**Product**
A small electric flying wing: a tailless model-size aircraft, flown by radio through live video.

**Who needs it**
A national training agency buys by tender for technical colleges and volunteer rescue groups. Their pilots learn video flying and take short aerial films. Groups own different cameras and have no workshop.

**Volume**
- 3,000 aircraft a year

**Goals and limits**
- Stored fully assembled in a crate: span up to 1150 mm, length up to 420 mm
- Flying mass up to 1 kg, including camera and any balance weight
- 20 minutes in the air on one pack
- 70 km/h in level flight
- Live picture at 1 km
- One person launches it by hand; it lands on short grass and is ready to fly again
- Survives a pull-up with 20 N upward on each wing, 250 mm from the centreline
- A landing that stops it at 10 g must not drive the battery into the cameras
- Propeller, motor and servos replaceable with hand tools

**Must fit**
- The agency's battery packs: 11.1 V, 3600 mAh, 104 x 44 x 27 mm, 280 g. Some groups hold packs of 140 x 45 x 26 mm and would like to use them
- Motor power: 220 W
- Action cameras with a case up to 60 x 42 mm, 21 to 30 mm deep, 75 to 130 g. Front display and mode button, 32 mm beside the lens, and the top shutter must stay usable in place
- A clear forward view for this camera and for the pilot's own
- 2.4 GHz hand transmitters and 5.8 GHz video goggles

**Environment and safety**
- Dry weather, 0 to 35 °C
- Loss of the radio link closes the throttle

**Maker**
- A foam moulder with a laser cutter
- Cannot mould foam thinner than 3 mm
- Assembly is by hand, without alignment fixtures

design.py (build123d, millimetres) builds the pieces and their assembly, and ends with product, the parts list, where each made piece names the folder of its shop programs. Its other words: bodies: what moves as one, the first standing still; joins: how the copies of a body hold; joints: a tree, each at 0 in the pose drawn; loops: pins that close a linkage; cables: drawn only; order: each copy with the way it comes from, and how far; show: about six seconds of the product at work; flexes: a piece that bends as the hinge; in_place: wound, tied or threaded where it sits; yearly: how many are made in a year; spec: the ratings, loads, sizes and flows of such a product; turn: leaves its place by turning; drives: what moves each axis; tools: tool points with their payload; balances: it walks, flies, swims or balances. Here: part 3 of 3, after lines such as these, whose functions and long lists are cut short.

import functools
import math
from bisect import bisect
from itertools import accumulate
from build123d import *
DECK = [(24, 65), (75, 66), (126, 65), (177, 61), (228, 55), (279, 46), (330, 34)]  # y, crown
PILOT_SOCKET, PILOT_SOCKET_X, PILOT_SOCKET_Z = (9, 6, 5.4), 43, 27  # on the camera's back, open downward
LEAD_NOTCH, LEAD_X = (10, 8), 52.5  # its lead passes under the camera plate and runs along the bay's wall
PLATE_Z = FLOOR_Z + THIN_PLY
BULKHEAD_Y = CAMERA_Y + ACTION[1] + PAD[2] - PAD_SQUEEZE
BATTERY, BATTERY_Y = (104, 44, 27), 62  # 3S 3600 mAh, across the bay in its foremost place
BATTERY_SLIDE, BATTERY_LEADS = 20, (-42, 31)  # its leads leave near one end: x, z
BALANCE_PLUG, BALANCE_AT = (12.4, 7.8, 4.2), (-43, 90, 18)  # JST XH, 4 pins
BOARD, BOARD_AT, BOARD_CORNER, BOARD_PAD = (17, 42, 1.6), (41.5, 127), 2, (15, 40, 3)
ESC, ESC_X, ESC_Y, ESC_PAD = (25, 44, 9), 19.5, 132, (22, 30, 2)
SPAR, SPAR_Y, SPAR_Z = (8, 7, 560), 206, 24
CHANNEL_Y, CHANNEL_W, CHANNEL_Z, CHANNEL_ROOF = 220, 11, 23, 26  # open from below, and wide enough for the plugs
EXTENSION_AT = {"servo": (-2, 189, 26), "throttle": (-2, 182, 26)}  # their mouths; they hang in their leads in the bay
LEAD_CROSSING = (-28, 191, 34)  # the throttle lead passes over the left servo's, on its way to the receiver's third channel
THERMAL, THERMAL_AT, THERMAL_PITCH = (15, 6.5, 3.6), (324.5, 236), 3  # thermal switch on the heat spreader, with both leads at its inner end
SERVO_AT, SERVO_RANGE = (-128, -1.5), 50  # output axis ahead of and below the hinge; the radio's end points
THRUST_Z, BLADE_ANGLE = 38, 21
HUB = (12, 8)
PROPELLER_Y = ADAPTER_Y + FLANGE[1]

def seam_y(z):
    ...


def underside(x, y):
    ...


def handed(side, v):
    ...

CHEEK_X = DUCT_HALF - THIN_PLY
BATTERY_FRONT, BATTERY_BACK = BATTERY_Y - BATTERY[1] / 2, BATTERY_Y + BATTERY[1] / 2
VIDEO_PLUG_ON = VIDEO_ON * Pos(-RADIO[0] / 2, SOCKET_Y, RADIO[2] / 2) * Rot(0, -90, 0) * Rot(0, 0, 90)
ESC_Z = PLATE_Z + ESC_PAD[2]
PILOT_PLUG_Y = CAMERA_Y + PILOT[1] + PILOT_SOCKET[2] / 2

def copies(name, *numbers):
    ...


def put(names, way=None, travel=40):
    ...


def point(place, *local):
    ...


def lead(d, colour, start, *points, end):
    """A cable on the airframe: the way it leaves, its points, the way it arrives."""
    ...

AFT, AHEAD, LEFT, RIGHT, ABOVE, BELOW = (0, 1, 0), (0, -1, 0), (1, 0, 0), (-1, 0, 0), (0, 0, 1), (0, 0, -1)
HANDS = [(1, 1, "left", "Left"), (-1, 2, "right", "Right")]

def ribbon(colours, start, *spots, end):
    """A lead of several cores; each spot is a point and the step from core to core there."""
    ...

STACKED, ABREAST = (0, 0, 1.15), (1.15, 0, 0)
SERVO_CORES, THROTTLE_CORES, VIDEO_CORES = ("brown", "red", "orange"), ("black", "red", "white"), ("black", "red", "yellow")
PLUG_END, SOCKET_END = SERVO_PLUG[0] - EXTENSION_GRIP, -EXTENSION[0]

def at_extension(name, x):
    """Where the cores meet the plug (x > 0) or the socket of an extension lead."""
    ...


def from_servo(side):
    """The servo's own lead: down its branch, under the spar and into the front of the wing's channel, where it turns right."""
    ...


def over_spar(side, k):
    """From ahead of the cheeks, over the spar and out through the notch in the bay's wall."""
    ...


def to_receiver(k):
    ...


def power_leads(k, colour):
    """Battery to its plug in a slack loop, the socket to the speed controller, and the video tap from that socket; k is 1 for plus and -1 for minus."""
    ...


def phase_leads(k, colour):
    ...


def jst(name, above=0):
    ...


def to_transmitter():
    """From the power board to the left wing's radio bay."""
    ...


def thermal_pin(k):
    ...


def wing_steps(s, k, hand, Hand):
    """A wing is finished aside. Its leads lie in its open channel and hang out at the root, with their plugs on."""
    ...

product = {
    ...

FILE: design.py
    # Rails: 11.1 V, 30 A from the battery through the XT60 (14 AWG) straight to the speed controller, so that nothing can cut the controls in flight;
    #   11.1 V filtered, 0.34 A from a tap on the XT60, behind the power board's 0.75 A fuse and its switch, for the video transmitter and the pilot camera;
    #   5 V, 2 A from the speed controller's regulator, through the receiver, for both servos (0.7 A each at stall).
    # Motor: three sensorless phases from the speed controller, through bullet connectors; it brakes electrically.
    # Servos: driver and potentiometer in each case; channels 1 (right) and 2 (left) of the receiver. Throttle: channel 3.
    #   Every lead that crosses a wing root ends in a plug in the bay.
    # Video: from the pilot camera across the power board to the transmitter; it is switched off while the aircraft waits, and the thermal switch cuts the transmitter's plus core at 60 degrees C. The action camera has its own cell.
    # The pack, like all flight packs, has no chip of its own: the speed controller cuts the motor at 3.2 V a cell,
    #   and it is charged outside the aircraft, cell by cell, through its balance plug.
    # Stop: the receiver's failsafe closes the throttle, and pulling the XT60 cuts all rails.
    "cables": [
        *power_leads(1, "red"), *power_leads(-1, "black"),
        *phase_leads(-1, "red"), *phase_leads(0, "yellow"), *phase_leads(1, "black"),
        *ribbon(("black", "white", "yellow", "red"), AFT, ((BALANCE_AT[0], BATTERY_BACK, BALANCE_AT[2]), ABREAST), (BALANCE_AT, (2.5, 0, 0)), end=AFT),
        *ribbon(THROTTLE_CORES, ABOVE, ((ESC_X, ESC_Y + ESC[1] / 2 - 2, ESC_Z + ESC[2] - 2), ABREAST), ((ESC_X - 1, ESC_Y + ESC[1] / 2 + 10, 27), ABREAST), at_extension("throttle", PLUG_END), end=RIGHT),
        *ribbon(THROTTLE_CORES, RIGHT, at_extension("throttle", SOCKET_END), (LEAD_CROSSING, STACKED), *over_spar(-1, 1), *to_receiver(1), end=RIGHT),
        *ribbon(SERVO_CORES, AFT, *from_servo(1), *over_spar(1, -1)[::-1], ((CHEEK_X + 6, EXTENSION_AT["servo"][1], 26), STACKED), at_extension("servo", PLUG_END), end=RIGHT),
        *ribbon(SERVO_CORES, RIGHT, at_extension("servo", SOCKET_END), *over_spar(-1, 0), *to_receiver(0), end=RIGHT),
        *ribbon(SERVO_CORES, AFT, *from_servo(-1), *to_receiver(-1), end=RIGHT),
        *ribbon(VIDEO_CORES, BELOW, ((PILOT_SOCKET_X, PILOT_PLUG_Y, PILOT_SOCKET_Z - 2), (2, 0, 0)),
                *(((x, y, PLATE_Z + 3.5), STACKED) for x, y in ((LEAD_X - 4, BULKHEAD_Y - 1.5), (BATTERY[0] / 2 + 3, BATTERY_FRONT + 2), (BATTERY[0] / 2 + 2, BATTERY_Y), (BATTERY[0] / 2 + 1.5, BATTERY_BACK + BATTERY_SLIDE))),
                ((BOARD_AT[0] + 5, BOARD_AT[1] - 4, 29), ABREAST), jst("camera"), end=BELOW),
        # The red core goes to the transmitter by way of the thermal switch
        *ribbon(VIDEO_CORES, ABOVE, *to_transmitter(), (point(VIDEO_PLUG_ON, 0, 0, 2), (0, 2, 0)), end=LEFT)[::2],
        *ribbon(VIDEO_CORES, ABOVE, *to_transmitter(), (thermal_pin(-1), ABREAST), end=LEFT)[1:2],
        lead(1.1, "red", RIGHT, thermal_pin(1), (THERMAL_AT[0] - THERMAL[0] / 2 - 9, CHANNEL_Y + 9, 26.5), point(VIDEO_PLUG_ON, 0, 0, 2), end=LEFT),
    ],
    "order": [
        put("Body-1"), put(copies("Magnet", 1, 2), ABOVE, 10),
        {"group": "mount", "steps": [put("Firewall-1"), put("Firewall-2", AHEAD, 10), put(copies("Blind nut", 1, 2, 3, 4), AHEAD, 10), put("Cheek-1", LEFT, 10), put("Cheek-2", RIGHT, 10)]},
        # The straps are threaded through the plate on the bench, and lie open until the battery is in
        {"group": "chassis", "steps": [put("Battery plate-1"), put("@mount", ABOVE, 10), {"put": copies("Battery strap", 1, 2), "in_place": "threaded"}]},
        put("@chassis", ABOVE, 50), put(["Controller pad-1", "Board pad-1"], ABOVE),
        {"group": "board", "steps": [put("Power board-1"), put(["Supply socket-1", *copies("Video socket", 1, 2), "Video switch-1", "Video fuse-1"], ABOVE, 10)]}, put("@board", ABOVE),
        *[step for row in HANDS for step in wing_steps(*row)],
        {"group": "motor", "steps": [put(["Motor stator-1", "Motor bell-1", *copies("Motor bearing", 1, 2)]), put("Motor cross-1", AHEAD, 10), put(copies("Motor screw", 1, 2, 3, 4), AHEAD, 10),
                                     put("Propeller adapter-1", AFT, 10), put(copies("Adapter screw", 1, 2, 3, 4), AFT, 30)]},
        put("@motor", AFT), put(copies("Mount screw", 1, 2, 3, 4), AFT, 50), put("Motor cowl-1", ABOVE, 50),
        {"group": "battery socket", "steps": [put("Battery socket-1"), put(copies("Shrink sleeve", 1, 2), AHEAD, 10)]},
        put(["Speed controller-1", "Supply plug-1"], ABOVE), put("@battery socket", ABOVE), put(copies("Bullet connector", 1, 2, 3), ABOVE),
        *[step for k in (1, 2) for step in (put(f"Extension socket-{k}", ABOVE), put(f"Servo plug-{k + 3}", LEFT, 12))], put(copies("Wing cover", 1, 2), BELOW, 10),
        {"group": "nose", "steps": [put("Nose-1"), put("Pilot camera-1", AFT, 30)]}, put("@nose", AHEAD),
        put("Video plug-4", BELOW, 6), {"put": ["Action camera-1"], "path": [[0, 35, 0], [0, 0, 70]]},
        {"group": "bulkhead", "steps": [put("Camera plate-1"), put("Camera pad-1", AHEAD, 10)]}, put("@bulkhead", ABOVE, 60),
        put(copies("Video plug", 1, 2), ABOVE), put(["Battery-1", "Balance plug-1"], ABOVE, 60),
        put("Propeller-1", AFT, 25), put("Propeller washer-1", AFT, 15), put("Propeller nut-1", AFT, 15),         {"group": "battery plug", "steps": [put("Battery plug-1"), put(copies("Shrink sleeve", 3, 4), AFT, 10)]}, {"put": ["@battery plug"], "path": [[0, 10, 0], [0, 0, 30]]},
        {"group": "hatch", "steps": [put("Hatch-1"), put(["Hatch tongue-1", *copies("Magnet", 3, 4)], BELOW)]},
        {"put": ["@hatch"], "turn": {"at": [0, seam_y(DECK[0][1]), DECK[0][1]], "axis": list(LEFT), "angle": 11}, "path": [[0, 8, 1.6], [0, 0, 50]]},
    ],
    "show": [
        {"move": {"propeller": 720}, "seconds": 1},
        {"move": {"left servo": 45, "right servo": 45, "propeller": 1800}, "seconds": 1, "steady": True},
        {"move": {"left servo": -45, "right servo": -45, "propeller": 2880}, "seconds": 1, "steady": True},
        {"move": {"left servo": SERVO_RANGE, "right servo": -SERVO_RANGE, "propeller": 3960}, "seconds": 1, "steady": True},
        {"move": {"left servo": -SERVO_RANGE, "right servo": SERVO_RANGE, "propeller": 5040}, "seconds": 1, "steady": True},
        {"move": {"left servo": 0, "right servo": 0, "propeller": 5760}, "seconds": 1},
    ],
    "spec": {"size": [1020, None, None], "grams": 872, "volts": 11.1, "watts": 220,
             "work": [{"drive": f"{hand} servo", "by": "motor", "out": f"{hand} elevon", "travel": 84, "newtons": 40, "rated": 120} for s, k, hand, Hand in HANDS],
             "loads": [{"on": "Propeller-1", "newtons": 7, "way": list(AHEAD), "at": [0, PROPELLER_Y + HUB[1] / 2, THRUST_Z]},
                       *({"joint": f"{hand} servo", "newton_metres": 0.16} for s, k, hand, Hand in HANDS),
                       *({"on": f"{Hand} wing-1", "newtons": 20, "way": list(ABOVE), "at": list(handed(s, underside(250, SPAR_Y - 10)))} for s, k, hand, Hand in HANDS)]},
}
